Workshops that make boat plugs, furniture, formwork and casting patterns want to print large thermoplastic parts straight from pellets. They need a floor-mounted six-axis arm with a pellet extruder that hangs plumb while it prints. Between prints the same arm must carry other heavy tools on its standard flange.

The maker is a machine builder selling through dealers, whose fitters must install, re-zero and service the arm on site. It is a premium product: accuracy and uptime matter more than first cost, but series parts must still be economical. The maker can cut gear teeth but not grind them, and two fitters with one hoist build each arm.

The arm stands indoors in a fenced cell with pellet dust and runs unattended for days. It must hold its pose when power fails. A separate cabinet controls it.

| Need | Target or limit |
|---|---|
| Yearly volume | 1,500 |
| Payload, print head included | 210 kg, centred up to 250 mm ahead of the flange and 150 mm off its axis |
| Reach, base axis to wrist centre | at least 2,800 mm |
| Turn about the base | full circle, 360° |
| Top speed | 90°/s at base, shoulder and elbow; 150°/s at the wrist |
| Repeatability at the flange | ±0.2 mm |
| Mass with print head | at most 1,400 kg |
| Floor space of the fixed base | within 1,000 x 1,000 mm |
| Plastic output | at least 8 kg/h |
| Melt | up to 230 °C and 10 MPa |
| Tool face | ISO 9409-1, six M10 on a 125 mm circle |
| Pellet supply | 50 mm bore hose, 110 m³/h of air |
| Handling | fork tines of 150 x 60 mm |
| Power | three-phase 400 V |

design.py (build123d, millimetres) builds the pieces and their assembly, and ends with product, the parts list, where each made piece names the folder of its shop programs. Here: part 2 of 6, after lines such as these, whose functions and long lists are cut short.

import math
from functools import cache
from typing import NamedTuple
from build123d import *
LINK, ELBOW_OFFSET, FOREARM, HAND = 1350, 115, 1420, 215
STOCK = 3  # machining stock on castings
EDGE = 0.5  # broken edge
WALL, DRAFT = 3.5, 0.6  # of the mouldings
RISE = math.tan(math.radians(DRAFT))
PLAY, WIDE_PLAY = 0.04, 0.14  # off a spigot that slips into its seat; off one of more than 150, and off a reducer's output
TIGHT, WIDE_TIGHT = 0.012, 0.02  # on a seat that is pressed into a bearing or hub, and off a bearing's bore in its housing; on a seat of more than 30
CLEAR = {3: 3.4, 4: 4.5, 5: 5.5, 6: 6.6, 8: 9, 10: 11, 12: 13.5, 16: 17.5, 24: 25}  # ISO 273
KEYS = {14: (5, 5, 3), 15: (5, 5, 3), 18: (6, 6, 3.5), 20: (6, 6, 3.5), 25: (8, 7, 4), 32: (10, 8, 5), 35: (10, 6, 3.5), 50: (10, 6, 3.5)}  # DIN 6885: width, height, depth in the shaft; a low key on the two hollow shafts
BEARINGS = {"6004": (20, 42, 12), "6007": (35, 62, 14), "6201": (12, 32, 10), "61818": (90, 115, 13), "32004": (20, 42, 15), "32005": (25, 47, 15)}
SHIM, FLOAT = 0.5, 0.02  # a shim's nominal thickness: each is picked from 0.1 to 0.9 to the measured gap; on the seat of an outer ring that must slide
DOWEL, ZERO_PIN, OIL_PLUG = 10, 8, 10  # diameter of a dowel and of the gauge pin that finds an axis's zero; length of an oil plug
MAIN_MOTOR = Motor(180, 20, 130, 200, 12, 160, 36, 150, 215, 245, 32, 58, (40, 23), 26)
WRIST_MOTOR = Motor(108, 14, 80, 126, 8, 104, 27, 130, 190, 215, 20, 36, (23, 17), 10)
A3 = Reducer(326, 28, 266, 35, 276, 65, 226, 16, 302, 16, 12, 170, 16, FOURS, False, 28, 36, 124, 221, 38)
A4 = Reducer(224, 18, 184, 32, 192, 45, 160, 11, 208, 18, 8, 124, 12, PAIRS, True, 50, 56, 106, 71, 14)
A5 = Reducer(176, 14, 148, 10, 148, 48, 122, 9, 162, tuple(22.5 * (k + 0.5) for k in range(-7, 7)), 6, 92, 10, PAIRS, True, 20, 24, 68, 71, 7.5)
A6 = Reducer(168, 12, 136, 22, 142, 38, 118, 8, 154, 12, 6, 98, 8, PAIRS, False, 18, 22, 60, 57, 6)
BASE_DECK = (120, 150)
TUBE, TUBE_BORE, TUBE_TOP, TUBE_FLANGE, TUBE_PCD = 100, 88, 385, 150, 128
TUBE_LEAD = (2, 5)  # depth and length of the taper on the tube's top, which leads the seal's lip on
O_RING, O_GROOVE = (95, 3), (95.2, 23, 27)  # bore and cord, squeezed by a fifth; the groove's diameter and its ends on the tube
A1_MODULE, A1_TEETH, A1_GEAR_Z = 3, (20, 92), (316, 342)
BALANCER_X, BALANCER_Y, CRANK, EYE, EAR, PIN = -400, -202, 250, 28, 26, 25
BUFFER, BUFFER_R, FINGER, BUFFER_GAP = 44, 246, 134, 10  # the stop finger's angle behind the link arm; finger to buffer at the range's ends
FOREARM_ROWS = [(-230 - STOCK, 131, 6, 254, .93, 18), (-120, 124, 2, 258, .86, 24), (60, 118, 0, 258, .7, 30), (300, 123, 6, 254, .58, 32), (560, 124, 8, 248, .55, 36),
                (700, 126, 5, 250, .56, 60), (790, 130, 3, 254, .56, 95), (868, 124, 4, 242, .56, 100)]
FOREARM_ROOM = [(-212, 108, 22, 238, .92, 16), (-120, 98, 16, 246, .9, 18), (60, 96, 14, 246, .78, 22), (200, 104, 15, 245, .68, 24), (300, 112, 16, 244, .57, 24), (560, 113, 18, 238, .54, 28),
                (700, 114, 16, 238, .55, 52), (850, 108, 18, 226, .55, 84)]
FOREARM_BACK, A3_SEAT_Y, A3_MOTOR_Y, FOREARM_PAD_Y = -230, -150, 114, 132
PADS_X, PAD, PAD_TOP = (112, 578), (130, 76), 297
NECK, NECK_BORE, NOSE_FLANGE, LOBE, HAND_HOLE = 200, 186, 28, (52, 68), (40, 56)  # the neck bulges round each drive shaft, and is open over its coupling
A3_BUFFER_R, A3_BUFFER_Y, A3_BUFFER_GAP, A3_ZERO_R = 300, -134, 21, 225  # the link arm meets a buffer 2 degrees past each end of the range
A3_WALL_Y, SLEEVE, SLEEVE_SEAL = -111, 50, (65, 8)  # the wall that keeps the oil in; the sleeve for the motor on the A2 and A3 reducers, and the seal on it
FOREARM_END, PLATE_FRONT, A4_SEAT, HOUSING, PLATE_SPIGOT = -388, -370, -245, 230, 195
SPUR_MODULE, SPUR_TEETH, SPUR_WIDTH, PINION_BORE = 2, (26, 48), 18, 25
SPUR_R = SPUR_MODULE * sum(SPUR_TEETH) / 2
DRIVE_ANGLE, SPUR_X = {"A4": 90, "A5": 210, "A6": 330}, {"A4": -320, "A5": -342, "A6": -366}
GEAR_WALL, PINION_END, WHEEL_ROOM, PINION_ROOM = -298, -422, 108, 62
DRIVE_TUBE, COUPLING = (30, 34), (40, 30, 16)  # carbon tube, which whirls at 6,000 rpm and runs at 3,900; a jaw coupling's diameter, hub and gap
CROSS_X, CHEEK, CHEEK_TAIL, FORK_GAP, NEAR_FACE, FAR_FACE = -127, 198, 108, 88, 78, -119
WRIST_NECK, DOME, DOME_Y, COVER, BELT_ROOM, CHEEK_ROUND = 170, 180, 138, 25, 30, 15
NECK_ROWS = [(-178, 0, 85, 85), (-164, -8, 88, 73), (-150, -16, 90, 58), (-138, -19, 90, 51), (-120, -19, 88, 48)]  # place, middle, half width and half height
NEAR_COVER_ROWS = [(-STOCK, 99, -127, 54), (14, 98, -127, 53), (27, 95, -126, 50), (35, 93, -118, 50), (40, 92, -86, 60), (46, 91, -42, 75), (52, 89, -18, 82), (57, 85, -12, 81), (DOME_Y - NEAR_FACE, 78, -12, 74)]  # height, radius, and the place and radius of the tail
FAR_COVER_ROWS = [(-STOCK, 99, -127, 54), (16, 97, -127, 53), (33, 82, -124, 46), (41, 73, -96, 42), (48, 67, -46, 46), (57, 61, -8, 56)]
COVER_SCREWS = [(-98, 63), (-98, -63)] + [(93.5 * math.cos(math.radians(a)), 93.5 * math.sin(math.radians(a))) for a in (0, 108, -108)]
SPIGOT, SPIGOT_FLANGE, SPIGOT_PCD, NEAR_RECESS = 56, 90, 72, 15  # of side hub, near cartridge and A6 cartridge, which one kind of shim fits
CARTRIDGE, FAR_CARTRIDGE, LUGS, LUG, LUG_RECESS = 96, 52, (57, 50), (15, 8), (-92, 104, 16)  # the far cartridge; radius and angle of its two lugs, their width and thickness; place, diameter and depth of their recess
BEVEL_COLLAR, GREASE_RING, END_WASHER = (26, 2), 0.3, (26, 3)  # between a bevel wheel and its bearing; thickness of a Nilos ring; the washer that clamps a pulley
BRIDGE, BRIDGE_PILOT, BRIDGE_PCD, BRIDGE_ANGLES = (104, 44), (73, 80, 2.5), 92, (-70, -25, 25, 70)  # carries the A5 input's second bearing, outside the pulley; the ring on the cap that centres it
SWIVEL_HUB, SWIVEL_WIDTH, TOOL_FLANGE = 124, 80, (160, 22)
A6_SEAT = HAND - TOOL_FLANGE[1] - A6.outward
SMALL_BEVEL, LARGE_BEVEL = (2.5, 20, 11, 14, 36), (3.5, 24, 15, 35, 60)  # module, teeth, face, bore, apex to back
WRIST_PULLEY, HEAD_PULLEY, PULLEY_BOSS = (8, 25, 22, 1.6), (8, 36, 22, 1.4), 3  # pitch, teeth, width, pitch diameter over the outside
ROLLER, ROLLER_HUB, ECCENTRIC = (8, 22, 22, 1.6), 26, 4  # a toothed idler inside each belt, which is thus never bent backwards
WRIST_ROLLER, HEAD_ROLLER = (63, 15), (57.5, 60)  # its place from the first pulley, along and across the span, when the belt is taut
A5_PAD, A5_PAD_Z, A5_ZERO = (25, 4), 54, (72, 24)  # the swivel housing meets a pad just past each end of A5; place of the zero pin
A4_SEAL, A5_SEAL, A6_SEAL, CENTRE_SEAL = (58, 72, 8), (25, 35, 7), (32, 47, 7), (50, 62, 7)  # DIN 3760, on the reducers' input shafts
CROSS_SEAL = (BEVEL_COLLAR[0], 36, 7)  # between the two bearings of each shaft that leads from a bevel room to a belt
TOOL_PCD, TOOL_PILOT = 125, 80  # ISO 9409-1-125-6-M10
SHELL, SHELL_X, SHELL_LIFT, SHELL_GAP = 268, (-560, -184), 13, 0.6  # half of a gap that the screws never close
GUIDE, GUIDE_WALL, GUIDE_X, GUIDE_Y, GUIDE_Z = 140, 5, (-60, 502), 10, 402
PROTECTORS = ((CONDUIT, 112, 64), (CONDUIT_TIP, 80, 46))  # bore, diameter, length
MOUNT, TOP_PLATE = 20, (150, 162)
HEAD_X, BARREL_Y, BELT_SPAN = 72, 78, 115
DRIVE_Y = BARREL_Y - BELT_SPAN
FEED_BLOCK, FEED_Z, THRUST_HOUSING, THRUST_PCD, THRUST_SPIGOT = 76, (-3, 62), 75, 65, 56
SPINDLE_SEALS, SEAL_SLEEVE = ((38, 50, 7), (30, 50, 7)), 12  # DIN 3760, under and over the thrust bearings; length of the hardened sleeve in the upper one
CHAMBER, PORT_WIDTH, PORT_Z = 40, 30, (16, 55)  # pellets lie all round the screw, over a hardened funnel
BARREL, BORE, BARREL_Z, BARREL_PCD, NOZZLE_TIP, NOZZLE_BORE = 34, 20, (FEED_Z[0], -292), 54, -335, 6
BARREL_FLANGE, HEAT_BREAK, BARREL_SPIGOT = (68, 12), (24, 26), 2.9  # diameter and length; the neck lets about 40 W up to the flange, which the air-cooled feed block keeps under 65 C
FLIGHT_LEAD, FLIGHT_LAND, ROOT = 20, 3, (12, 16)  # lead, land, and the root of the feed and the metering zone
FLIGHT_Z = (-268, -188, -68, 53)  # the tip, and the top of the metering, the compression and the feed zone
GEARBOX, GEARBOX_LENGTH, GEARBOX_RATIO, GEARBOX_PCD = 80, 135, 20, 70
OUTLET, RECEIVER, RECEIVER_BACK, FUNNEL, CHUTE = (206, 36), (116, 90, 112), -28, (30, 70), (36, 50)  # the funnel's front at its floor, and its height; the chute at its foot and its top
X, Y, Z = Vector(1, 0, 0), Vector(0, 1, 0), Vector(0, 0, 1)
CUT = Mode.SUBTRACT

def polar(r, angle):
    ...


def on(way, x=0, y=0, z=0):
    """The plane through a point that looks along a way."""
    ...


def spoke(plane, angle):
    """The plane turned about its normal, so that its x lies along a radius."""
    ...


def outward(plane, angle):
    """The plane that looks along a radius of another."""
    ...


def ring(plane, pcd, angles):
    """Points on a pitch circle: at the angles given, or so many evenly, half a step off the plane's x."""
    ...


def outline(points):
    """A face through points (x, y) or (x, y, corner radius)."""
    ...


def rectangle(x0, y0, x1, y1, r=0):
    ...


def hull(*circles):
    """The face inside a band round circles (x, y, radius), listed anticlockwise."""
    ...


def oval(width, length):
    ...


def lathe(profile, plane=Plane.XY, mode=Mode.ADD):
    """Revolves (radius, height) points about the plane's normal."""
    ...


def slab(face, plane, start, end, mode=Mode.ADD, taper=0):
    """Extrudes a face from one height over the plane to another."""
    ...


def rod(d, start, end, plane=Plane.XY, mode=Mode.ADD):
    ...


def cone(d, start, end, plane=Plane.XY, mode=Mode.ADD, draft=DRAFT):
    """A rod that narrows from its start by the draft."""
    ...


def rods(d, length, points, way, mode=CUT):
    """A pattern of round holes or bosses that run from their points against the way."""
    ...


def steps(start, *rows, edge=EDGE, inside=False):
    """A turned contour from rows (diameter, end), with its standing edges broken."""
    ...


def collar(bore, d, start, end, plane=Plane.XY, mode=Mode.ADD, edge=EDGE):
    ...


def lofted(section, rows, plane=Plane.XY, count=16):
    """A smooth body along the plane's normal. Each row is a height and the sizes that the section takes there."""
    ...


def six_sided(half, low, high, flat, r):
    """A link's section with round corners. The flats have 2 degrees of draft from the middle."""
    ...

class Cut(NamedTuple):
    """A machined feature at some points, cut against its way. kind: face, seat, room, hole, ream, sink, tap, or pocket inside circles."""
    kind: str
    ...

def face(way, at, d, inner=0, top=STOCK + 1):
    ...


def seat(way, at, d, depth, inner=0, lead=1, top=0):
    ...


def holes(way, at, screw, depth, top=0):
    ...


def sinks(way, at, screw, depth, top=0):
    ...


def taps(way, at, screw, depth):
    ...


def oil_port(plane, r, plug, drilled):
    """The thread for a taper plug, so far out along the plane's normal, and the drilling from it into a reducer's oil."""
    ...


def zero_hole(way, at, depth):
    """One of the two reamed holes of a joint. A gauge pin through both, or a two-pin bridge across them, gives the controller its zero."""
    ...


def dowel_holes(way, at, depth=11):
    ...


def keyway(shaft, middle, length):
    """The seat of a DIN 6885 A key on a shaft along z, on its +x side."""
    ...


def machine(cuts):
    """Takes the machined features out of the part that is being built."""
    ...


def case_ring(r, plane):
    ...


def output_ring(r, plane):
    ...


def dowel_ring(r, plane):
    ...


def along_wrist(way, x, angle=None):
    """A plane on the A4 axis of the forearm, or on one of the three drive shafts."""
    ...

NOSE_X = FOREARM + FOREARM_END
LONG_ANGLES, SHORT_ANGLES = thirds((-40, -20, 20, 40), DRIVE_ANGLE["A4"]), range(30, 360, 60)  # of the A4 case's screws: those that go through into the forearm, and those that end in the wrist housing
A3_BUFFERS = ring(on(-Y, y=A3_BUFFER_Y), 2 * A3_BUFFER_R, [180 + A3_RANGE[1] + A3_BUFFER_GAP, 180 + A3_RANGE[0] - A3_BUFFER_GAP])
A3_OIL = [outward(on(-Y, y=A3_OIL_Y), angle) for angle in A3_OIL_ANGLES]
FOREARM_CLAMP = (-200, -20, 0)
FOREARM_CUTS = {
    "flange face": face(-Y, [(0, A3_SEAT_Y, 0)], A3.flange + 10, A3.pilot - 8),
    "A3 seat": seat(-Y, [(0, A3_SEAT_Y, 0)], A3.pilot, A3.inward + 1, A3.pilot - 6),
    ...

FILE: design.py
@cache
def forearm_body():
    drum = [(0, A3_SEAT_Y - STOCK), (A3.flange / 2 + 2, A3_SEAT_Y - STOCK), (A3.flange / 2 + 2, -116, 8), (146, -100, 30), (121, A3_MOTOR_Y + STOCK, 4), (0, A3_MOTOR_Y + STOCK)]
    nose = [(0, 840), (NECK / 2 + 6, 840), (NECK / 2 + 6, 872, 6), (NECK / 2, 884, 10), (NECK / 2, NOSE_X - NOSE_FLANGE), (HOUSING / 2, NOSE_X - NOSE_FLANGE), (HOUSING / 2, NOSE_X + STOCK), (0, NOSE_X + STOCK)]
    with BuildPart() as p:
        add(lofted(six_sided, FOREARM_ROWS, on(X)))
        lathe(drum, on(Y))
        lathe(nose, along_wrist(X, 0))
        rods(LOBE[1], 170, [along_wrist(X, NOSE_X - 10, a).origin for a in DRIVE_ANGLE.values()], X, Mode.ADD)
        rods(BUFFER + 8, 66, [at - Y * STOCK for at in A3_BUFFERS], -Y, Mode.ADD)
        between = A3_BUFFERS[1] - A3_BUFFERS[0]
        slab(rectangle(10, -13, between.length - 10, 13), Plane(A3_BUFFERS[0], between, -Y), -56, 30)  # backs both buffers
        for plane in A3_OIL:
            rod(26, 136, A3.flange / 2 + 5, plane)
        slab(outline([(-34, -132), (-28, -A3_ZERO_R - 14, 6), (28, -A3_ZERO_R - 14, 6), (34, -132)]), Plane.XZ, 94, 134)  # takes the zero hole, and is the foot on which the casting is milled
        lathe([(0, 0), (12, 0), (15, -14), (0, -14)], on(-Z, *FOREARM_CLAMP))
        for x in PADS_X:
            slab(rectangle(x - PAD[0] / 2, -PAD[1] / 2, x + PAD[0] / 2, PAD[1] / 2, 14), Plane.XY, 232, PAD_TOP + STOCK)
        for x, z, w, h in ((352, 102, 26, 42), (-162, 160, 42, 26)):
            slab(rectangle(x - w, z - h, x + w, z + h, 12), Plane.XZ, -90, -FOREARM_PAD_Y - STOCK)
    return p.part


@cache
def forearm_hollow():
    with BuildPart() as p:
        add(lofted(six_sided, FOREARM_ROOM, on(X)))
        rod(NECK_BORE, 800, NOSE_X + 12, along_wrist(X, 0))
        lathe([(0, A3_SEAT_Y - 12), (A3.pilot / 2 - STOCK, A3_SEAT_Y - 12), (A3.pilot / 2 - STOCK, A3_WALL_Y, 3), (48, A3_WALL_Y), (40, A3_WALL_Y - 1), (28, A3_WALL_Y - 1),
               (28, A3_WALL_Y + 12), (128, A3_WALL_Y + 12, 16), (100, 90, 16), (32, 90), (32, A3_MOTOR_Y + 12), (0, A3_MOTOR_Y + 12)], on(Y))
        for x in PADS_X:
            slab(rectangle(x - PAD[0] / 2 + 14, 14 - PAD[1] / 2, x + PAD[0] / 2 - 14, PAD[1] / 2 - 14, 12), Plane.XY, 220, PAD_TOP - 30)  # cored out under the pads
        for a in DRIVE_ANGLE.values():
            rod(COUPLING[0] + 8, FOREARM_BACK - 12, FOREARM_BACK + 38, along_wrist(X, 0, a))
            rod(LOBE[0], 780, NOSE_X + 12, along_wrist(X, 0, a))
            slab(Rot(0, 0, 90) * oval(*HAND_HOLE), outward(along_wrist(X, NOSE_X - NOSE_FLANGE - 32), a), SPUR_R, NECK / 2 + 20)
    return p.part


def make_forearm():
    with BuildPart() as p:
        add(forearm_body())
        add(forearm_hollow(), mode=CUT)
        machine(FOREARM_CUTS)
    return p.part


A4_OUT = A4_SEAT + A4.outward
A5_SEAT = -SWIVEL_WIDTH / 2 - A5.outward
CHEEK_CIRCLES = ((0, 0, CHEEK / 2), (CROSS_X, 0, CHEEK_TAIL / 2))
ROLLER_AT = (CROSS_X + WRIST_ROLLER[0], WRIST_ROLLER[1])  # as seen from outside, on either cheek
ROLLER_SCREW = (ROLLER_AT[0] - ECCENTRIC, ROLLER_AT[1])
A4_ZERO_X = (A4_OUT + 10, A4_SEAT - 30)
NEAR_FLOOR, LUG_FLOOR = NEAR_FACE - NEAR_RECESS, FAR_FACE + LUG_RECESS[2]
spigot_ring = lambda plane: ring(plane, SPIGOT_PCD, 6)
lug_ring = lambda plane: ring(plane, 2 * LUGS[0], (-LUGS[1], LUGS[1]))
WRIST_BODY_CUTS = {
    "neck face": face(-X, [(A4_OUT - 4, 0, 0)], WRIST_NECK + 6, A4.carrier - 8),
    "A4 seat": seat(-X, [(A4_OUT - 4, 0, 0)], A4.carrier, 4, 90),
    "A4 threads": taps(-X, output_ring(A4, on(-X, A4_OUT)), A4.out_screw, 18),
    "dowel hole": dowel_holes(-X, dowel_ring(A4, on(-X, A4_OUT))),
    "near face": Cut("pocket", Y, [(0, NEAR_FACE, 0)], 20, top=8, circles=tuple((x, z, r + 2) for x, z, r in CHEEK_CIRCLES)),
    "support seat": seat(Y, [(0, NEAR_FACE, 0)], BEARINGS["61818"][1] - TIGHT, 19, 108),  # 1 deeper than the bearing stands, for the side hub's shim
    "near cartridge room": Cut("room", Y, [(CROSS_X, NEAR_FACE, 0)], SPIGOT_FLANGE + 1, NEAR_RECESS, SPIGOT - 2 * STOCK),
    "near cartridge seat": seat(Y, [(CROSS_X, NEAR_FLOOR, 0)], SPIGOT, NEAR_FLOOR - 39, SPIGOT - 2 * STOCK),
    "near cartridge threads": taps(Y, spigot_ring(on(Y, CROSS_X, NEAR_FLOOR)), 6, 12),
    "roller thread": taps(Y, [(ROLLER_SCREW[0], NEAR_FACE, -ROLLER_SCREW[1])], 8, 16),
    "A5 zero hole": zero_hole(Y, (A5_ZERO[0], NEAR_FACE, A5_ZERO[1]), NEAR_FACE - FORK_GAP / 2 + 1),
    "near threads": taps(Y, [(x, NEAR_FACE, z) for x, z in COVER_SCREWS], 5, 10),
    "far face": Cut("pocket", -Y, [(0, FAR_FACE, 0)], 20, top=STOCK + 1, circles=tuple((x, z, r + 2) for x, z, r in CHEEK_CIRCLES)),
    "A5 flange room": Cut("room", -Y, [(0, FAR_FACE, 0)], A5.flange + 1, A5_SEAT + A5.plate - FAR_FACE, A5.body - 6),
    "A5 seat": seat(-Y, [(0, A5_SEAT + A5.plate, 0)], A5.body, -FORK_GAP / 2 - A5_SEAT - A5.plate + 1, A5.body - 6),
    "A5 threads": taps(-Y, case_ring(A5, on(-Y, y=A5_SEAT + A5.plate)), A5.case_screw, 13),
    "lug recess": Cut("room", -Y, [(LUG_RECESS[0], FAR_FACE, 0)], *LUG_RECESS[1:]),
    "far cartridge seat": seat(-Y, [(CROSS_X, FAR_FACE, 0)], CARTRIDGE, FAR_CARTRIDGE + 1, 90),
    "lug threads": taps(-Y, lug_ring(on(-Y, CROSS_X, LUG_FLOOR)), 6, 14),
    "bevel room": Cut("room", -Y, [(CROSS_X, FAR_FACE + FAR_CARTRIDGE + 1, 0)], CARTRIDGE - 2, 37, 90),  # 2.5 clear of the teeth, wherever the core lay
    "far threads": taps(-Y, [(x, FAR_FACE, z) for x, z in COVER_SCREWS], 5, 10),
    "A4 zero hole": zero_hole(Z, (A4_ZERO_X[0], 0, WRIST_NECK / 2), 10),
    **{f"{name} pad thread": taps(way, [X * CROSS_X + way * A5_PAD_Z], 6, 12) for name, way in (("upper", Z), ("lower", -Z))},
}


@cache
def wrist_body_casting():
    cheek = lambda less: hull(*[(x, z, r - less) for x, z, r in CHEEK_CIRCLES])
    with BuildPart() as p:
        for way, outer in ((Y, NEAR_FACE + STOCK), (-Y, STOCK - FAR_FACE)):  # each cheek rounds off toward the swivel, and runs out into the waist
            add(lofted(cheek, [(FORK_GAP / 2 + y, less) for y, less in ((0, CHEEK_ROUND), (6, 7), (16, 2), (30, 0))], on(way), 7))
            slab(hull(*CHEEK_CIRCLES), on(way), FORK_GAP / 2 + 30, outer)
        slab(hull((CROSS_X + 23, 0, 34), (CROSS_X, 0, CHEEK_TAIL / 2 - 0.5)), on(Y), -FORK_GAP / 2 - 31, FORK_GAP / 2 + 31)
        rod(A5_PAD[0] + 1, -A5_PAD_Z, A5_PAD_Z, on(Z, CROSS_X))
        rod(WRIST_NECK, A4_OUT - 4 - STOCK, NECK_ROWS[0][0], on(X))
        add(lofted(lambda y, wide, high: Pos(y, 0) * Face(Wire([Edge.make_ellipse(wide, high)])), NECK_ROWS, on(X), 8))
        lathe([(0, -220), (A4.carrier / 2 - STOCK, -220), (A4.carrier / 2 - STOCK, A4_OUT - STOCK), (50, A4_OUT - STOCK), (50, -160, 8), (36, CROSS_X), (0, CROSS_X)], on(X), CUT)
        lathe([(0, FAR_FACE - 10), (45, FAR_FACE - 10), (45, 20), (44, 30), (42, 40), (SPIGOT / 2 - STOCK, 40), (SPIGOT / 2 - STOCK, 100), (0, 100)], on(Y, CROSS_X), CUT)
        rod(A5.body - 2 * STOCK, FAR_FACE - 10, -FORK_GAP / 2 + 1, on(Y), CUT)
        rod(108, FORK_GAP / 2 - 1, 100, on(Y), CUT)
    return p.part


def make_wrist_body():
    with BuildPart() as p:
        add(wrist_body_casting())
        machine(WRIST_BODY_CUTS)
    return p.part


A6_FRONT, A6_OIL_X, A6_OIL_Y = A6_SEAT - A6.inward - 2, 127, 82
A6_FLOOR, A6_PILOT_X, A6_SLEEVE_X = A6_FRONT - 12 - SHIM, 88, 102  # under the A6 cartridge's shim; the start of its pilot; the mouth of the reducer's sleeve
SWIVEL_CUTS = {
    "front face": face(X, [(A6_SEAT, 0, 0)], A6.flange + 6, A6.pilot - 8),
    "A6 seat": seat(X, [(A6_SEAT, 0, 0)], A6.pilot, A6_SEAT - A6_FRONT, SPIGOT_FLANGE - 8),
    "cartridge room": Cut("room", X, [(A6_FRONT, 0, 0)], SPIGOT_FLANGE + 1, A6_FRONT - A6_FLOOR, SPIGOT - 8),
    "cartridge seat": seat(X, [(A6_FLOOR, 0, 0)], SPIGOT, A6_FLOOR - A6_PILOT_X + 5, SPIGOT - 2 * STOCK, 1.2)._replace(slope=30),  # leads the O-ring in
    "cartridge threads": taps(X, spigot_ring(on(X, A6_FLOOR)), 6, 13),
    "A6 threads": taps(X, case_ring(A6, on(X, A6_SEAT)), A6.case_screw, 11),
    "near face": face(Y, [(0, SWIVEL_WIDTH / 2, 0)], SWIVEL_HUB + 2, 48),
    "hub seat": seat(Y, [(0, SWIVEL_WIDTH / 2, 0)], SPIGOT, 14, 50),
    "hub threads": taps(Y, spigot_ring(on(Y, y=SWIVEL_WIDTH / 2)), 6, 12),
    "far face": face(-Y, [(0, -SWIVEL_WIDTH / 2, 0)], SWIVEL_HUB + 2, 48),
    "A5 threads": taps(-Y, output_ring(A5, on(-Y, y=-SWIVEL_WIDTH / 2)), A5.out_screw, 18),
    "dowel holes": dowel_holes(-Y, dowel_ring(A5, on(-Y, y=-SWIVEL_WIDTH / 2)), 12),
    "A5 zero hole": zero_hole(Y, (A5_ZERO[0], SWIVEL_WIDTH / 2 - 1, A5_ZERO[1]), 12),
    "A6 zero hole": zero_hole(Z, (A6_SEAT - 9, 0, A6.flange / 2), 8),
    **{f"{name} oil port": oil_port(on(way, A6_OIL_X), A6_OIL_Y, 14, 30) for name, way in (("near", Y), ("far", -Y))},
}


@cache
def swivel_casting():
    half = SWIVEL_WIDTH / 2
    with BuildPart() as p:
        rod(SWIVEL_HUB, -half - STOCK, half + STOCK, on(Y))
        slab(rectangle(1 - half, -45, half - 1, 45, 16), on(X), 20, 118)
        lathe([(0, 101), (42, 101), (A6.flange / 2, 136, 8), (A6.flange / 2, A6_SEAT + STOCK), (0, A6_SEAT + STOCK)], on(X))
        rod(24, -A6_OIL_Y, A6_OIL_Y, on(Y, A6_OIL_X))
        lathe([(0, -60), (25, -60), (25, -20), (30, -12), (30, 26), (25, 27), (25, 60), (0, 60)], on(Y), CUT)
        lathe([(0, 0), *steps(0, (SPIGOT + 1, A6_PILOT_X - 3), (SPIGOT - 2 * STOCK, A6_FLOOR + STOCK), (SPIGOT_FLANGE + 1 - 2 * STOCK, A6_FRONT + STOCK), (A6.pilot - 2 * STOCK, 180), edge=0), (0, 180)], on(X), CUT)
    return p.part


def make_swivel_housing():
    with BuildPart() as p:
        add(swivel_casting())
        machine(SWIVEL_CUTS)
    return p.part


def cover_cuts(vents):
    places = [(x, y, 0) for x, y in COVER_SCREWS]
    return {"joint face": Cut("pocket", -Z, [(0, 0, 0)], 20, top=STOCK + 1, circles=tuple((x, z, r + 3) for x, z, r in CHEEK_CIRCLES)), "holes": holes(-Z, places, 5, 16),
            "sinks": Cut("sink", Z, [(x, y, 14) for x, y in COVER_SCREWS], 12, top=DOME_Y - NEAR_FACE - 13),
            **{f"vent {k + 1}": Cut("hole", Vector(*polar(1, a)), [(*polar(DOME / 2, a), 42)], 5, 14, top=9) for k, a in enumerate(vents)}}


NEAR_COVER_CUTS, FAR_COVER_CUTS = cover_cuts(range(-86, -35, 10)), cover_cuts(())


def belt_room(wall):
    return hull((0, 0, 41 + wall), (*ROLLER_AT, 37 + wall), (CROSS_X, 0, 41 + wall))


@cache
def cover_body(domed):
    with BuildPart() as p:
        add(lofted(lambda r, x, tail: hull((0, 0, r), (x, 0, tail)), NEAR_COVER_ROWS if domed else FAR_COVER_ROWS, count=19))
        if domed:
            slab(rectangle(-90, -58, -30, -48, 4), Plane.XY, DOME_Y - NEAR_FACE - 5, DOME_Y - NEAR_FACE + 2, CUT, taper=-3)
    return p.part


@cache
def cover_hollow(domed):
    with BuildPart() as p:
        slab(belt_room(0), Plane.XY, -STOCK - 1, BELT_ROOM, taper=3)
        lathe([(0, -STOCK - 1), (83, -STOCK - 1), *([(80, DOME_Y - NEAR_FACE - 11, 6), (0, DOME_Y - NEAR_FACE - 7)] if domed else [(81, COVER - 3.5, 6), (0, COVER - 3.5)])])
        if not domed:
            lathe([(0, 0), (BRIDGE[0] / 2 + 6, 0), (BRIDGE[0] / 2 + 3, BRIDGE[1] + 8, 3), (0, BRIDGE[1] + 8)])
    return p.part


def make_near_cover():
    with BuildPart() as p:
        add(cover_body(True))
        add(cover_hollow(True), mode=CUT)
        machine(NEAR_COVER_CUTS)
    return p.part


def make_far_cover():
    with BuildPart() as p:
        add(cover_body(False))
        add(cover_hollow(False), mode=CUT)
        machine(FAR_COVER_CUTS)
    return p.part


SHELL_SCREWS = [(-508, 128), (-452, 128), (-300, 131), (-508, -109), (-452, -109)]  # x and z of the screws that close the shell


SHELL_WINDOWS, WINDOW_Z, SHELL_BOSS = ((-497, -491, 28), (-467, -461, 28), (-364, -338, 18), (-306, -302, 20), (-208, -196, 22)), SHELL_LIFT + 78, 16  # ends and height of each window


def shell_skin(wall, past=0):
    back, nose = SHELL_X
    with BuildPart() as p:
        lathe([(0, back - past), (SHELL / 2 - wall, back - past), (SHELL / 2 - wall, nose - 54, 60 - wall), (SHELL / 2 - 18 - wall, nose - 2 - wall, 16 - wall), (60, nose - wall + 1), (0, nose - wall + 1)], on(X, z=SHELL_LIFT))
    return p.part


def shell_wells(side, wall=0):
    """The recesses over the screws' bosses."""
    with BuildPart() as p:
        for x, z in SHELL_SCREWS:
            cone(10.6 + 2 * wall, SHELL_BOSS - wall, 90, on(Y * side, x, 0, z), draft=-DRAFT)
    return p.part


@cache
def shell_moulding():
    """Half of the black sleeve that keeps the conduit off the wrist. Two ribs grip neck and housing."""
    (back, nose), joint = SHELL_X, on(Y)
    with BuildPart() as inside:
        for x, bore in ((-526, NECK), (-322, HOUSING)):
            slab(outline([(x - 0.8, 0), (x + 0.8, 0), (x + 0.8 + RISE * SHELL / 2, SHELL / 2), (x - 0.8 - RISE * SHELL / 2, SHELL / 2)]), Plane.XY, -SHELL, SHELL)
            rod(bore, x - 4, x + 4, on(X), CUT)
            rods(LOBE[1] + 4, 8, ring(on(X, x + 4), 2 * SPUR_R, list(DRIVE_ANGLE.values())), X)
        add(shell_wells(1, 2.4))
        for x, z in SHELL_SCREWS:
            cone(10.4, SHELL_BOSS, 0, on(Y, x, 0, z))
            slab(outline([(x - 0.8, 0), (x + 0.8, 0), (x + 0.8 + RISE * 90, 90), (x - 0.8 - RISE * 90, 90)]), Plane.XY, z, math.copysign(SHELL, z))
        add(shell_skin(WALL / 2), mode=Mode.INTERSECT)
    with BuildPart() as p:
        add(shell_skin(0))
        add(shell_skin(WALL, 1), mode=CUT)
        rod(WRIST_NECK + 8, nose - 10, nose + 3, on(X), CUT)
        add(inside.part)
        split(bisect_by=joint.offset(SHELL_GAP))
        fillet([e for e in p.edges().filter_by(GeomType.ELLIPSE) if e.length > 0.75 * SHELL], 2)  # the roots of the ribs
        split(bisect_by=on(Vector(1, -RISE, 0).normalized(), back))
        add(shell_wells(1), mode=CUT)
        for x0, x1, d in SHELL_WINDOWS:
            z = WINDOW_Z - 10 * (x0 > -250)
            slab(hull((x0, -z, d / 2), (x1, -z, d / 2)), joint, 70, 130, CUT, taper=-1)
    return p.part


def shell_half(side):
    with BuildPart() as p:
        add(shell_moulding() if side > 0 else shell_moulding().mirror(Plane.XZ))
        rods(CLEAR[5] if side > 0 else 3.9, SHELL_BOSS + 1, [(x, (SHELL_BOSS + 0.5) * side, z) for x, z in SHELL_SCREWS], Y * side)
    return p.part


def make_left_shell():
    return shell_half(1)


def make_right_shell():
    return shell_half(-1)


# ================================================================ turned pieces and gears
BACKLASH, HOBBED_BACKLASH, BEVEL_BACKLASH = 0.05, 0.12, 0.2  # off each ground tooth; off each of the A1 pair, whose flanks grow in hardening, 0.1 mm at full reach; the bought bevels are lapped in pairs, and drawn thinner


class Turned(NamedTuple):
    """Contours along z, then what is milled or drilled, a keyway in the bore, and teeth (module, number, from, to)."""
    outside: list
    inside: list = []
    cuts: dict = {}
    keyed: int = 0
    teeth: tuple = ()
    backlash: float = BACKLASH


def bored(start, *rows):
    return steps(start, *rows, inside=True)


def hub_keyway(shaft):
    """Width, and reach from the axis."""
    width, height, depth = KEYS[shaft]
    return width, shaft / 2 + height - depth + 0.3


def cut_hub_keyway(shaft, start, end):
    width, reach = hub_keyway(shaft)
    slab(rectangle(0, -width / 2, reach, width / 2), Plane.XY, start, end, CUT)

def flank(module, teeth, radius, backlash=BACKLASH):
    """Half the angle of a 20 degree involute tooth at a radius."""
    involute = lambda a: math.tan(a) - a
    base = module * teeth / 2 * math.cos(math.radians(20))
    return math.degrees((math.pi / 2 - backlash / module) / teeth + involute(math.radians(20)) - involute(math.acos(min(base / radius, 1))))


def cut_teeth(module, teeth, start, end, backlash):
    pitch = module * teeth / 2
    root, low, tip = pitch - 1.25 * module, max(pitch * math.cos(math.radians(20)), pitch - 1.25 * module), pitch + 1.1 * module
    radii = [low + (tip - low) * k / 4 for k in range(5)]
    sides = [[Vector(*polar(r, 180 / teeth + side * (180 / teeth - flank(module, teeth, r, backlash)))) for r in [root] * (low > root) + radii] for side in (-1, 1)]
    gap = Wire([*(Edge.make_spline(s[-5:]) for s in sides), *(Edge.make_line(s[0], s[1]) for s in sides if low > root), Edge.make_line(sides[0][0], sides[1][0]), Edge.make_three_point_arc(sides[0][-1], polar(tip, 180 / teeth), sides[1][-1])])
    tool = Solid.extrude(Pos(0, 0, start - 1) * Face(gap), Z * (end - start + 2))
    add([tool.rotate(Axis.Z, 360 * k / teeth) for k in range(teeth)], mode=CUT)


def turned(t):
    start, end = t.outside[0][1], t.outside[-1][1]
    blind = t.inside and t.inside[-1][0] == 0
    with BuildPart() as p:
        lathe(t.outside + [(0, end)] * (blind or not t.inside) + (t.inside[::-1] or [(0, start)]))
        if t.keyed:
            cut_hub_keyway(t.keyed, start, end)
        if t.teeth:
            cut_teeth(*t.teeth, t.backlash)
        machine(t.cuts)
    return p.part


def gear(module, teeth, width, bore):
    return Turned(steps(0, (module * (teeth + 2), width)), bored(0, (bore, width)), keyed=bore, teeth=(module, teeth, 0, width))


PINION_SEAT, TAIL_JOURNAL = PINION_BORE + 0.035, 12.008  # r6 in a pinion's H7 bore; k5 in the A6 shaft's 6201


def pinion_shaft(axis):
    """Carries a wrist pinion against a collar, between two 6004 bearings."""
    z = lambda x: x - PINION_END
    start, end = z(SPUR_X[axis]), z(SPUR_X[axis]) + SPUR_WIDTH
    rows = [(20 - PLAY, z(FOREARM_END) + 4), (20 + TIGHT, z(PLATE_FRONT)), (PINION_BORE - PLAY, start - 1), (PINION_SEAT, end), (PINION_BORE + 5, end + 2), (26, z(GEAR_WALL)), (20 + TIGHT, z(GEAR_WALL) + 12)]
    return Turned(steps(0, *rows), cuts={"keyway": keyway(20, 17, 22), "pinion keyway": keyway(PINION_BORE, start + SPUR_WIDTH / 2, 16)})


def hub_seat(bevel):
    return bevel[3] + (TIGHT if bevel[3] < 30 else WIDE_TIGHT)


def cross_shaft(bevel, tapers):
    """Carries a bevel wheel inside and a pulley outside; z is measured from the bevel's apex."""
    bore, back = bevel[3:]
    outer = tapers[1] + TAPER + GREASE_RING
    end = outer + PULLEY_FLOOR - EDGE
    rows = [(hub_seat(bevel), back), *[(bore + 7, tapers[0] - 3)] * (bore > 25), (BEVEL_COLLAR[0], tapers[0]), (20 + TIGHT, outer - 1), (20 - PLAY, end)]
    return Turned(steps(back - 20, *rows), cuts={"bevel keyway": keyway(bore, back - 10, 16), "pulley keyway": keyway(20, outer + PULLEY_FLOOR / 2, 16), "end thread": taps(Z, [(0, 0, end)], 6, 15)})


def taper_seats(tapers, end):
    """Rows of the bore for two 32004 that stand back to back."""
    return (SEAT_6004, tapers[0] + TAPER), (CROSS_SEAL[1], tapers[1]), (SEAT_6004, end)


def flange_screws(top, under):
    """Six sunk holes through a shimmed flange."""
    return {"sinks": sinks(Z, spigot_ring(on(Z, z=top)), 6, 7), "holes": holes(Z, spigot_ring(on(Z, z=top - 7)), 6, top - 7 - under)}


PULLEY_LENGTH, PULLEY_KEY, SEAT_6004 = WRIST_PULLEY[2] + PULLEY_BOSS, 13, BEARINGS["6004"][1] - TIGHT
PULLEY_FLOOR, TAPER = PULLEY_LENGTH - 6, BEARINGS["32004"][2]  # of the counterbore for a wrist pulley's end washer
NEAR_TAPERS = (SMALL_BEVEL[4] + BEVEL_COLLAR[1], NEAR_FACE - GREASE_RING - TAPER)  # where each bearing of a pair begins, from the bevel's apex
FAR_TAPERS = (-FAR_FACE - FAR_CARTRIDGE, -FAR_FACE - GREASE_RING - TAPER)
A6_TAPERS = (NEAR_TAPERS[0], NEAR_TAPERS[0] + FAR_TAPERS[1] - FAR_TAPERS[0])
BRIDGE_BEARING_Z = PULLEY_FLOOR + NEAR_TAPERS[1] - NEAR_TAPERS[0] - TAPER  # on a short cone spacer
A5_INPUT_END = BRIDGE_BEARING_Z + BEARINGS["6004"][2] - EDGE
A6_KEY_X, A6_RING, A6_GROOVE = 115, (52, 2.5), (52, 108, 111.3)  # the cartridge's O-ring, squeezed by a fifth; the groove's diameter and its ends
A1_WIDTH, A1_WHEEL_PCD = A1_GEAR_Z[1] - A1_GEAR_Z[0], 142
HOUSING_LENGTH, PLATE_THICK, GEAR_ROOM = A4_SEAT - PLATE_FRONT, PLATE_FRONT - FOREARM_END, GEAR_WALL - PLATE_FRONT
TUBE_X, SHAFT_X = (SPUR_X["A5"], CROSS_X - LARGE_BEVEL[4] + 20 - SHIM), (PLATE_FRONT - BEARINGS["6201"][2] + EDGE, CROSS_X - SMALL_BEVEL[4] + 20)
MOTOR_END = FOREARM_BACK - FOREARM + WRIST_MOTOR.shaft_length
SPINDLE_Z, CROSS_PIN_Z, THRUST_Z, SPINDLE_THREAD_Z = 56, 96, (69, 127), 150  # the two taper roller bearings stand back to back
PULLEY_LIFT = 4  # over the screws' heads on the top plate
HEAD_PULLEY_Z = (TOP_PLATE[1] + PULLEY_LIFT, TOP_PLATE[1] + PULLEY_LIFT + PULLEY_LENGTH)
NOZZLE_THREAD, NOZZLE_RELIEF = 18, 4
CHANNEL, SHANK, TAPER_SEAT = FLIGHT_LEAD - FLIGHT_LAND, 14, BEARINGS["32005"][1] - TIGHT
drive_places = lambda plane: ring(plane, 2 * SPUR_R, list(DRIVE_ANGLE.values()))
tool_places = lambda plane: ring(plane, TOOL_PCD, 6)
plate_dowels = lambda plane: ring(plane, 156, (30, 150))

TUBE_LENGTH, TUBE_R = TUBE_TOP - BASE_DECK[0] + 9, (TUBE - 0.2) / 2
TUBE_BLANK = Turned(steps(0, (TUBE_FLANGE, 10), (2 * TUBE_R, TUBE_LENGTH))[:-2] + [(TUBE_R, TUBE_LENGTH - TUBE_LEAD[1]), (TUBE_R - TUBE_LEAD[0], TUBE_LENGTH)], steps(0, (TUBE_BORE, TUBE_LENGTH), inside=True, edge=2),
                    {"holes": holes(-Z, ring(on(-Z), TUBE_PCD, 3), 6, 10)})
CABLE_TUBE = TUBE_BLANK._replace(outside=TUBE_BLANK.outside[:-2] + steps(10, (TUBE - 0.2, O_GROOVE[1]), O_GROOVE[::2], (TUBE - 0.2, TUBE_TOP), edge=0)[1:-1] + TUBE_BLANK.outside[-2:])
A1_WHEEL = Turned(steps(0, (A1_MODULE * (A1_TEETH[1] + 2), A1_WIDTH)), bored(0, (120, 14), (230, A1_WIDTH)), {"holes": holes(Z, ring(on(Z, z=14), A1_WHEEL_PCD, 6), 8, 14)}, teeth=(A1_MODULE, A1_TEETH[1], 0, A1_WIDTH), backlash=HOBBED_BACKLASH)
A1_PINION = Turned(steps(0, (A1_MODULE * (A1_TEETH[0] + 2), A1_WIDTH + 4), (48, A1_WIDTH + 22)), bored(0, (MAIN_MOTOR.shaft, A1_WIDTH + 22)), {"set screw": taps(Y, [(0, 24, A1_WIDTH + 14)], 5, 10)},
                   MAIN_MOTOR.shaft, (A1_MODULE, A1_TEETH[0], 0, A1_WIDTH + 4), HOBBED_BACKLASH)
BALANCER_PIN = Turned(steps(-6, (48, 0), (PIN - PLAY, EYE + 2 * EAR + 4)), cuts={"hole": holes(-Z, [(0, -19, -6)], 5, 6)})
A4_FLOOR, A4_OIL_Z = HOUSING_LENGTH - A4.inward - 1, HOUSING_LENGTH - A4.inward - 3
WRIST_HOUSING = Turned(steps(0, (HOUSING, HOUSING_LENGTH), edge=1), bored(0, (PLATE_SPIGOT, 3), (WHEEL_ROOM, GEAR_ROOM), (64, A4_FLOOR - A4_SEAL[2]), (A4_SEAL[1], A4_FLOOR), (A4.pilot, HOUSING_LENGTH)), {
    "pinion rooms": Cut("room", -Z, drive_places(on(Z)), PINION_ROOM, GEAR_ROOM),
    "bearing seats": seat(-Z, drive_places(on(Z, z=GEAR_ROOM)), SEAT_6004, 12, lead=EDGE),
    "bearing reliefs": Cut("room", -Z, drive_places(on(Z, z=GEAR_ROOM + 12)), 34, 2),
    "dowel holes": dowel_holes(-Z, plate_dowels(on(Z, z=3))),
    **{f"{name} holes": holes(way, ring(on(Z, z=z), A4.case_pcd, LONG_ANGLES), A4.case_screw, HOUSING_LENGTH // 2 + 1) for name, way, z in (("back", -Z, 0), ("front", Z, HOUSING_LENGTH))},
    "A4 threads": taps(Z, ring(on(Z, z=HOUSING_LENGTH), A4.case_pcd, SHORT_ANGLES), A4.case_screw, 16),
    "zero hole": zero_hole(Y, (0, HOUSING / 2, A4_ZERO_X[1] - PLATE_FRONT), 10),
    **{f"{name} oil port": oil_port(outward(on(Z, z=A4_OIL_Z), angle), HOUSING / 2, 14, 42) for name, angle in (("upper", 150), ("lower", 270))}})
BEARING_PLATE = Turned(steps(-4, (NECK_BORE + 6 - WIDE_PLAY, 0), (HOUSING, PLATE_THICK), (PLATE_SPIGOT - PLAY, PLATE_THICK + 2.5)), bored(-4, (26, PLATE_THICK - 11), (BEARINGS["6201"][1] + FLOAT, PLATE_THICK + 2.5)), {
    "shaft holes": Cut("room", Z, drive_places(on(Z, z=PLATE_THICK + 2.5)), 36, PLATE_THICK + 7),
    "bearing seats": seat(Z, drive_places(on(Z, z=PLATE_THICK + 2.5)), SEAT_6004, 14.8, 36, EDGE),  # 0.3 deeper than the bearings stand, so that the stack never pinches them
    "dowel holes": dowel_holes(Z, plate_dowels(on(Z, z=PLATE_THICK + 2.5)), PLATE_THICK + 7.5),
    "holes": holes(Z, ring(on(Z, z=PLATE_THICK), A4.case_pcd, LONG_ANGLES), A4.case_screw, PLATE_THICK)})
CAP_LENGTH, CAP_RECESS = A5_SEAT - FAR_FACE, A5.inward + 1
A5_CAP = Turned(steps(0, (A5.flange, CAP_LENGTH), (BRIDGE_PILOT[1] - PLAY / 2, CAP_LENGTH + BRIDGE_PILOT[2])),  # keeps the A5 reducer's oil from the belt and, with the bridge, the belt's pull from its gears
                bored(0, (A5.pilot, CAP_RECESS), (A5_SEAL[1], CAP_LENGTH - 12), (SEAT_6004, CAP_LENGTH), (BRIDGE_PILOT[0], CAP_LENGTH + BRIDGE_PILOT[2])), {
    "sinks": sinks(Z, case_ring(A5, on(Z, z=CAP_LENGTH)), A5.case_screw, 11), "holes": holes(Z, case_ring(A5, on(Z, z=CAP_LENGTH - 11)), A5.case_screw, CAP_LENGTH - 11),
    "roller thread": taps(Z, [(*ROLLER_SCREW, CAP_LENGTH)], 8, 15), "bridge threads": taps(Z, ring(on(Z, z=CAP_LENGTH), BRIDGE_PCD, BRIDGE_ANGLES), 5, 13),
    **{f"{name} oil port": oil_port(on(Z, 0, y), CAP_LENGTH, 14, CAP_LENGTH - CAP_RECESS + 1) for name, y in (("upper", 64), ("lower", -64))}})
A5_BRIDGE = Turned(steps(0, BRIDGE), bored(0, (BRIDGE_PILOT[1], PULLEY_LENGTH + 3), (BEARINGS["6004"][1] + FLOAT, BRIDGE[1] - 2), (36, BRIDGE[1])), {
    "belt window": Cut("pocket", -Z, [(0, 0, 0)], 20, PULLEY_LENGTH + 3, circles=((-44, -54, 11), (-17, -54, 11), (-17, 54, 11), (-44, 54, 11))),
    "holes": holes(Z, ring(on(Z, z=BRIDGE[1]), BRIDGE_PCD, BRIDGE_ANGLES), 5, BRIDGE[1])})
A4_PINION_SHAFT, A5_PINION_SHAFT, A6_PINION_SHAFT = map(pinion_shaft, DRIVE_ANGLE)
A5_TUBE = Turned(steps(TUBE_X[0], (35 - PLAY, A4_OUT - 14), (35 + WIDE_TIGHT, A4_OUT), (42, TUBE_X[1] - 20), (35 + WIDE_TIGHT, TUBE_X[1])),
                 bored(TUBE_X[0], (21 - WIDE_TIGHT, TUBE_X[0] + 12), (18, TUBE_X[1] - 12), (21 - WIDE_TIGHT, TUBE_X[1])),
                 {"wheel keyway": keyway(35, TUBE_X[0] + 9, 16), "bevel keyway": keyway(35, TUBE_X[1] - 10, 16)})
A6_SHAFT = Turned(steps(SHAFT_X[0], (TAIL_JOURNAL, PLATE_FRONT), (15 - PLAY, SPUR_X["A6"] + SPUR_WIDTH + 1), (15, SHAFT_X[1] - 20), (14 + TIGHT, SHAFT_X[1]), edge=0.3),
                  cuts={"wheel keyway": keyway(15, SPUR_X["A6"] + 9, 16), "bevel keyway": keyway(14, SHAFT_X[1] - 10, 16), "end thread": taps(-Z, [(0, 0, SHAFT_X[0])], 6, 12)})
BEARING_CARTRIDGE = Turned(steps(NEAR_TAPERS[0], (SPIGOT - PLAY, NEAR_FLOOR + SHIM), (SPIGOT_FLANGE, NEAR_FACE - 1)), bored(NEAR_TAPERS[0], *taper_seats(NEAR_TAPERS, NEAR_FACE - 1)), flange_screws(NEAR_FACE - 1, NEAR_FLOOR + SHIM))
LUG_Z, LUG_OUTLINE = (SHIM - LUG_FLOOR, SHIM - LUG_FLOOR + LUG[1]), ((0, 0, 40), *[(p.X, p.Y, LUG[0] / 2) for p in lug_ring(Plane.XY)])
LUGGED_CARTRIDGE = Turned(steps(FAR_TAPERS[0], (CARTRIDGE - PLAY, LUG_Z[0]), (2 * LUGS[0] + LUG[0] + 1, LUG_Z[1]), (72, -FAR_FACE - 1)), bored(FAR_TAPERS[0], *taper_seats(FAR_TAPERS, -FAR_FACE - 1)), {
    "relief": Cut("room", Z, [(-CROSS_X, 0, -FAR_FACE - 1)], A5.flange + 1, CAP_LENGTH + A5.plate, A5.flange - 60),  # clears the A5 reducer and its cap
    "holes": holes(Z, lug_ring(on(Z, z=LUG_Z[1])), 6, LUG[1])})
A5_CROSS_SHAFT, A6_CROSS_SHAFT = cross_shaft(LARGE_BEVEL, FAR_TAPERS), cross_shaft(SMALL_BEVEL, NEAR_TAPERS)
SIDE_HUB = Turned(steps(30, (SPIGOT - PLAY, SWIVEL_WIDTH / 2 + SHIM), (90 + WIDE_TIGHT, NEAR_FACE - 5), (96, NEAR_FACE)), bored(30, *taper_seats(NEAR_TAPERS, NEAR_FACE)), flange_screws(NEAR_FACE, SWIVEL_WIDTH / 2 + SHIM))
A6_BLANK = Turned(steps(A6_TAPERS[0], (SPIGOT - 4, A6_PILOT_X), (SPIGOT - PLAY, A6_FLOOR + SHIM), (SPIGOT_FLANGE, A6_FRONT)),
                  bored(A6_TAPERS[0], *taper_seats(A6_TAPERS, A6_TAPERS[1] + TAPER + 1), (43, A6_FRONT - A6_SEAL[2]), (A6_SEAL[1], A6_FRONT)), flange_screws(A6_FRONT, A6_FLOOR + SHIM))
A6_CARTRIDGE = A6_BLANK._replace(outside=A6_BLANK.outside[:5] + steps(0, (SPIGOT - PLAY, A6_GROOVE[1]), A6_GROOVE[::2], (SPIGOT - PLAY, A6_FRONT), edge=0)[1:-1] + A6_BLANK.outside[5:])
A6_THREAD_X = (A6_TAPERS[1] + TAPER - 3, A6_SLEEVE_X - 1)
A6_INPUT_SHAFT = Turned(steps(SMALL_BEVEL[4] - 20, (hub_seat(SMALL_BEVEL), SMALL_BEVEL[4]), (BEVEL_COLLAR[0], A6_TAPERS[0]), (20 + TIGHT, A6_THREAD_X[0]), (20, A6_THREAD_X[1]), (18 - PLAY, A6_KEY_X + 12)),
                        cuts={"bevel keyway": keyway(14, SMALL_BEVEL[4] - 10, 16), "sleeve keyway": keyway(18, A6_KEY_X, 22)})
FLANGE = Turned(steps(-3, TOOL_FLANGE, edge=1), bored(-3, (A6.carrier, 0), (40, TOOL_FLANGE[1] - 8), (TOOL_PILOT, TOOL_FLANGE[1])), {
    "sinks": sinks(Z, output_ring(A6, on(Z, z=TOOL_FLANGE[1])), 8, 10), "holes": holes(Z, output_ring(A6, on(Z, z=TOOL_FLANGE[1] - 10)), 8, TOOL_FLANGE[1] - 10),
    "threads": taps(Z, tool_places(on(Z, z=TOOL_FLANGE[1])), 10, 16), "dowel hole": dowel_holes(Z, [(TOOL_PCD / 2, 0, TOOL_FLANGE[1])], 10),
    "carrier dowel holes": dowel_holes(Z, dowel_ring(A6, on(Z, z=TOOL_FLANGE[1])), TOOL_FLANGE[1] + 1), "zero hole": zero_hole(Y, (0, TOOL_FLANGE[0] / 2, 8), 8)})
CENTRING_RING = Turned(steps(0, (TOOL_PILOT - PLAY, 15), edge=1), bored(0, (66, 15)))
SEAL_Z = (FEED_Z[1] - 3, TOP_PLATE[0] + 3)  # the ends of the thrust housing, with which its seals lie flush
BEARING_HOUSING = Turned(steps(SEAL_Z[0], (THRUST_SPIGOT - PLAY, FEED_Z[1]), (THRUST_HOUSING, TOP_PLATE[0]), (THRUST_SPIGOT - PLAY, SEAL_Z[1])),
                         bored(SEAL_Z[0], (SPINDLE_SEALS[0][1], SEAL_Z[0] + SPINDLE_SEALS[0][2]), (TAPER_SEAT, THRUST_Z[0] + 15), (42, THRUST_Z[1]), (TAPER_SEAT, SEAL_Z[1] - SPINDLE_SEALS[1][2]), (SPINDLE_SEALS[1][1], SEAL_Z[1])), {
    "holes": Cut("hole", Z, ring(on(Z, z=TOP_PLATE[0]), THRUST_PCD, 4), 5.5, 46), "lower holes": Cut("hole", -Z, ring(on(Z, z=FEED_Z[1]), THRUST_PCD, 4), 5.5, 46),
    **{f"{name} oil port": oil_port(on(way, z=CROSS_PIN_Z), THRUST_HOUSING / 2, 14, 19) for name, way in (("near", Y), ("far", -Y))}})  # for grease, and to drive the cross pin out: the screw then draws out through the barrel
SPINDLE = Turned(steps(SPINDLE_Z, (SPINDLE_SEALS[0][0], THRUST_Z[0] - 2), (31, THRUST_Z[0]), (25 + TIGHT, THRUST_Z[1] + 14), (25 - PLAY, SPINDLE_THREAD_Z), (24, HEAD_PULLEY_Z[0]), (20 - PLAY, HEAD_PULLEY_Z[1])),
                 bored(SPINDLE_Z, (SHANK, CROSS_PIN_Z + 12))[:-2] + [(SHANK / 2, CROSS_PIN_Z + 12), (0, CROSS_PIN_Z + 14.5)],
                 {"keyway": keyway(20, HEAD_PULLEY_Z[0] + PULLEY_KEY, 22), "pin hole": Cut("ream", X, [((25 + TIGHT) / 2, 0, CROSS_PIN_Z)], 6, 26)})
LINER = CHAMBER + 0.05  # stays tight when the aluminium block is warm
THROAT_LINER = Turned(steps(FEED_Z[0] + 3, (LINER, PORT_Z[0])), [(BORE / 2 + EDGE, FEED_Z[0] + 3), (BORE / 2, FEED_Z[0] + 3 + EDGE), (BORE / 2, FEED_Z[0] + 8), (CHAMBER / 2 - 1.5, PORT_Z[0])])
BARREL_NECK = (BARREL_Z[0] - BARREL_FLANGE[1] - HEAT_BREAK[1], BARREL_Z[0] - BARREL_FLANGE[1])
BARREL_TOP = BARREL_Z[0] + BARREL_SPIGOT
BARREL_BLANK = Turned(steps(BARREL_Z[1], (BARREL, BARREL_NECK[1]), (BARREL_FLANGE[0], BARREL_Z[0]), (CHAMBER - PLAY / 2, BARREL_TOP)),  # its spigot centres it in the feed block, metal on metal
                      [(12.5, BARREL_Z[1]), (12.5, BARREL_Z[1] + NOZZLE_RELIEF), (12, BARREL_Z[1] + NOZZLE_RELIEF), (12, BARREL_Z[1] + NOZZLE_THREAD), (11.25, BARREL_Z[1] + NOZZLE_THREAD), (11.25, BARREL_Z[1] + NOZZLE_THREAD + 4),
                       (BORE / 2, BARREL_Z[1] + NOZZLE_THREAD + 4.5), (BORE / 2, BARREL_TOP - EDGE), (BORE / 2 + EDGE, BARREL_TOP)],
                      {"holes": holes(Z, ring(on(Z, z=BARREL_Z[0]), BARREL_PCD, 4), 6, BARREL_FLANGE[1]), "earth thread": taps(Z, [(-BARREL_PCD / 2, 0, BARREL_Z[0])], 6, BARREL_FLANGE[1] + 2)})
BARREL_TUBE = BARREL_BLANK._replace(outside=[*BARREL_BLANK.outside[:2], (BARREL / 2, BARREL_NECK[0]), *[(HEAT_BREAK[0] / 2, z) for z in BARREL_NECK], *BARREL_BLANK.outside[3:]])
NOZZLE = Turned([(5, NOZZLE_TIP), (BARREL / 2, NOZZLE_TIP + 20), (BARREL / 2, BARREL_Z[1]), (12, BARREL_Z[1]), (12, BARREL_Z[1] + NOZZLE_THREAD - 3), (11, BARREL_Z[1] + NOZZLE_THREAD - 2)],
                [(NOZZLE_BORE / 2, NOZZLE_TIP), (NOZZLE_BORE / 2, NOZZLE_TIP + 16), (8, NOZZLE_TIP + 17.8), (8, BARREL_Z[1] + NOZZLE_THREAD - 2)],
                {f"{name} flat": Cut("pocket", way, [(15 * way.X, 0, NOZZLE_TIP + 29)], 12, top=3, circles=((-12, 0, 6), (12, 0, 6))) for name, way in (("front", X), ("back", -X))})
SCREW_BLANK = Turned(steps(FLIGHT_Z[0], (BORE - 0.2, SPINDLE_Z), (SHANK - PLAY, CROSS_PIN_Z + 10)), cuts={"pin hole": Cut("ream", X, [(SHANK / 2, 0, CROSS_PIN_Z)], 6, SHANK + 1)})
SCREW_ROOT = list(zip((ROOT[1], ROOT[1], ROOT[0], ROOT[0]), FLIGHT_Z))


def make_extruder_screw():
    """One unbroken flight: six turns feed, six press the pellets on the wall as the root grows, four meter the melt. The channel runs out into a groove at the top."""
    turn = Solid.sweep(Plane.XZ * rectangle(ROOT[0] / 2 - 0.5, -CHANNEL, BORE / 2 + 1, 0), Wire([Edge.make_helix(FLIGHT_LEAD, FLIGHT_LEAD, BORE / 2)]), is_frenet=True)
    tip, *_, top = FLIGHT_Z
    with BuildPart() as p:
        lathe([(0, tip), ((BORE - 0.2) / 2, tip), *SCREW_BLANK.outside[2:], (0, SCREW_BLANK.outside[-1][1])])
        for z in range(top - FLIGHT_LEAD, tip - FLIGHT_LEAD, -FLIGHT_LEAD):
            add(Pos(0, 0, z) * turn, mode=CUT, clean=False)
        collar(ROOT[0] - 2, BORE + 1, top - CHANNEL, top, mode=CUT, edge=0)
        core = [(0, tip), *[(d / 2, z) for d, z in SCREW_ROOT[:-1]], (ROOT[0] / 2, top + 2), (0, top + 2)]
        add(Solid.revolve(Plane.XZ.rotated((0, 0, 90)) * outline(core), 360, Axis.Z), clean=False)
        machine(SCREW_BLANK.cuts)
    return p.part


STAY, STAY_AT = (16, 400), (108, -89)
STAY_CUTS = {"thread": taps(Z, [(0, 0, STAY[1])], 8, 16)}


def make_cable_stay():
    with BuildPart() as p:
        rod(STAY[0], 0, STAY[1])
        machine(STAY_CUTS)
    return p.part


GUIDE_LENGTH = GUIDE_X[1] - GUIDE_X[0] - 2  # its ends rest on the roundings at the foot of the sockets


def make_guide_tube():
    with BuildPart() as p:
        collar(GUIDE - 2 * GUIDE_WALL, GUIDE, 0, GUIDE_LENGTH, edge=0)
    return p.part


SPRING, SPRING_WIRE, SPRING_X = 100, 6, (GUIDE_X[0] + PROTECTORS[0][2], GUIDE_X[1])


def make_return_spring():
    with BuildPart() as p:
        collar(SPRING - 2 * SPRING_WIRE, SPRING, 0, SPRING_X[1] - SPRING_X[0], edge=0)
    return p.part


def make_cable_tube():
    return turned(CABLE_TUBE)


def make_a1_wheel():
    return turned(A1_WHEEL)


def make_a1_pinion():
    return turned(A1_PINION)


def make_balancer_pin():
    return turned(BALANCER_PIN)


def make_wrist_housing():
    return turned(WRIST_HOUSING)


def make_bearing_plate():
    return turned(BEARING_PLATE)


def make_a4_pinion_shaft():
    return turned(A4_PINION_SHAFT)


def make_a5_pinion_shaft():
    return turned(A5_PINION_SHAFT)


def make_a6_pinion_shaft():
    return turned(A6_PINION_SHAFT)


def make_a5_tube():
    return turned(A5_TUBE)


def make_a6_shaft():
    return turned(A6_SHAFT)


def make_a5_cap():
    return turned(A5_CAP)


def make_near_cartridge():
    return turned(BEARING_CARTRIDGE)


def make_far_cartridge():
    with BuildPart() as p:
        add(turned(LUGGED_CARTRIDGE))
        slab(Face(Wire.make_circle(LUGS[0] + LUG[0])) - hull(*LUG_OUTLINE), Plane.XY, LUG_Z[0] - 1, LUG_Z[1], CUT)
    return p.part


def make_a5_bridge():
    return turned(A5_BRIDGE)


def make_a6_cartridge():
    return turned(A6_CARTRIDGE)


def make_a6_input_shaft():
    return turned(A6_INPUT_SHAFT)


def make_a5_cross_shaft():
    return turned(A5_CROSS_SHAFT)


def make_a6_cross_shaft():
    return turned(A6_CROSS_SHAFT)


def make_side_hub():
    return turned(SIDE_HUB)


def make_tool_flange():
    return turned(FLANGE)


def make_centring_ring():
    return turned(CENTRING_RING)


def make_thrust_housing():
    return turned(BEARING_HOUSING)


def make_spindle():
    return turned(SPINDLE)


def make_throat_liner():
    return turned(THROAT_LINER)


def make_barrel():
    return turned(BARREL_TUBE)


def make_nozzle():
    return turned(NOZZLE)


# ================================================================ milled pieces
class Milled(NamedTuple):
    points: list
    thick: float
    cuts: dict


def milled(m):
    with BuildPart() as p:
        slab(outline(m.points), Plane.XY, 0, m.thick)
        machine(m.cuts)
    return p.part


def box(x0, y0, x1, y1, r=0):
    return [(x0, y0, r), (x1, y0, r), (x1, y1, r), (x0, y1, r)]


def square(side, r):
    return [(sx * side / 2, sy * side / 2, r) for sx, sy in ((-1, -1), (1, -1), (1, 1), (-1, 1))]


TOP_THICK, FEED_HEIGHT = TOP_PLATE[1] - TOP_PLATE[0], FEED_Z[1] - FEED_Z[0]
CHUTE_SCREWS, AIR_X, AIR_Y, AIR_Z = [(30, z) for z in (8, 38)], -28, (-27, 27), 22  # cooling air goes in at the side, and out at the front past both sides of the chamber
RECEIVER_FOOT, FOOT_SCREWS = spoke(on(Z, *OUTLET), math.degrees(math.atan2(OUTLET[1] - BARREL_Y, OUTLET[0] - HEAD_X - FEED_BLOCK / 2))), [(8, 33), (8, -33)]  # it stands in line with the chute
TOP_SCREWS, GUARD_SCREWS, RECEIVER_SCREWS = (-72, 22, 100), [(150, -34), (150, 75)], [tuple(RECEIVER_FOOT.from_local_coords(p))[:2] for p in FOOT_SCREWS]
HEAD_ROLLER_AT = (HEAD_X + HEAD_ROLLER[1], BARREL_Y - HEAD_ROLLER[0])
HOSE_CLAMP_AT, HOSE_CLAMP_HEIGHT = (MOUNT / 2, 82), 86  # takes the pellet hose's pull off the receiver
GLAND_AT, JUNCTION_SCREWS = (-132, 104), [(-160, 44), (-104, 44)]
CONVERTER, CONVERTER_DEPTH, BOARD, BOARD_PITCH, BOARD_Z = 102, 36, 84, 76, 10
corners = lambda pitch, z: [(x, y, z) for x, y, _ in square(pitch, 0)]

MOUNT_PLATE = Milled([(-80, -82, 20), (108, -82, 20), (108, TOP_PLATE[0]), (-176, TOP_PLATE[0], 8), (-176, 24, 8), (-80, 24, 14)], MOUNT, {
    "ring seat": seat(-Z, [(0, 0, 0)], TOOL_PILOT, 7.5, lead=EDGE), "gland hole": Cut("room", Z, [(*GLAND_AT, MOUNT)], 40.5, MOUNT + 0.5),
    "sinks": sinks(Z, tool_places(on(Z, z=MOUNT)), 10, 11), "holes": holes(Z, tool_places(on(Z, z=MOUNT - 11)), 10, MOUNT - 11),
    "dowel hole": Cut("ream", Z, [(TOOL_PCD / 2, 0, MOUNT)], DOWEL, MOUNT), "junction holes": holes(Z, [(*at, MOUNT) for at in JUNCTION_SCREWS], 5, MOUNT),
    "top threads": taps(Y, [(x, TOP_PLATE[0], MOUNT / 2) for x in TOP_SCREWS], 8, 20)})
TOP_DECK = Milled([(0, -98, 4), (118, -98, 12), (254, -8, 16), (254, 78, 16), (112, 134, 20), (0, 134, 4)], TOP_THICK, {
    "gearbox seat": seat(Z, [(HEAD_X, DRIVE_Y, TOP_THICK)], 50, TOP_THICK + 0.5, lead=EDGE), "spindle seat": seat(Z, [(HEAD_X, BARREL_Y, TOP_THICK)], THRUST_SPIGOT, TOP_THICK + 0.5, lead=EDGE),
    "outlet": Cut("room", Z, [(*OUTLET, TOP_THICK)], 38, TOP_THICK + 0.5),
    "edge holes": holes(Z, [(MOUNT / 2, y, TOP_THICK) for y in TOP_SCREWS], 8, TOP_THICK), "gearbox holes": holes(Z, ring(on(Z, HEAD_X, DRIVE_Y, TOP_THICK), GEARBOX_PCD, 4), 6, TOP_THICK),
    "stay hole": holes(Z, [(*STAY_AT, TOP_THICK)], 8, TOP_THICK), "tie holes": holes(Z, ring(on(Z, HEAD_X, BARREL_Y, TOP_THICK), THRUST_PCD, 4), 5, TOP_THICK),
    "receiver holes": holes(Z, [(*at, TOP_THICK) for at in RECEIVER_SCREWS], 5, TOP_THICK), "guard threads": taps(Z, [(*at, TOP_THICK) for at in GUARD_SCREWS], 5, 8),
    "roller thread": taps(Z, [(HEAD_ROLLER_AT[0], HEAD_ROLLER_AT[1] - ECCENTRIC, TOP_THICK)], 8, TOP_THICK + 3), "clamp thread": taps(Z, [(*HOSE_CLAMP_AT, TOP_THICK)], 8, TOP_THICK + 3)})
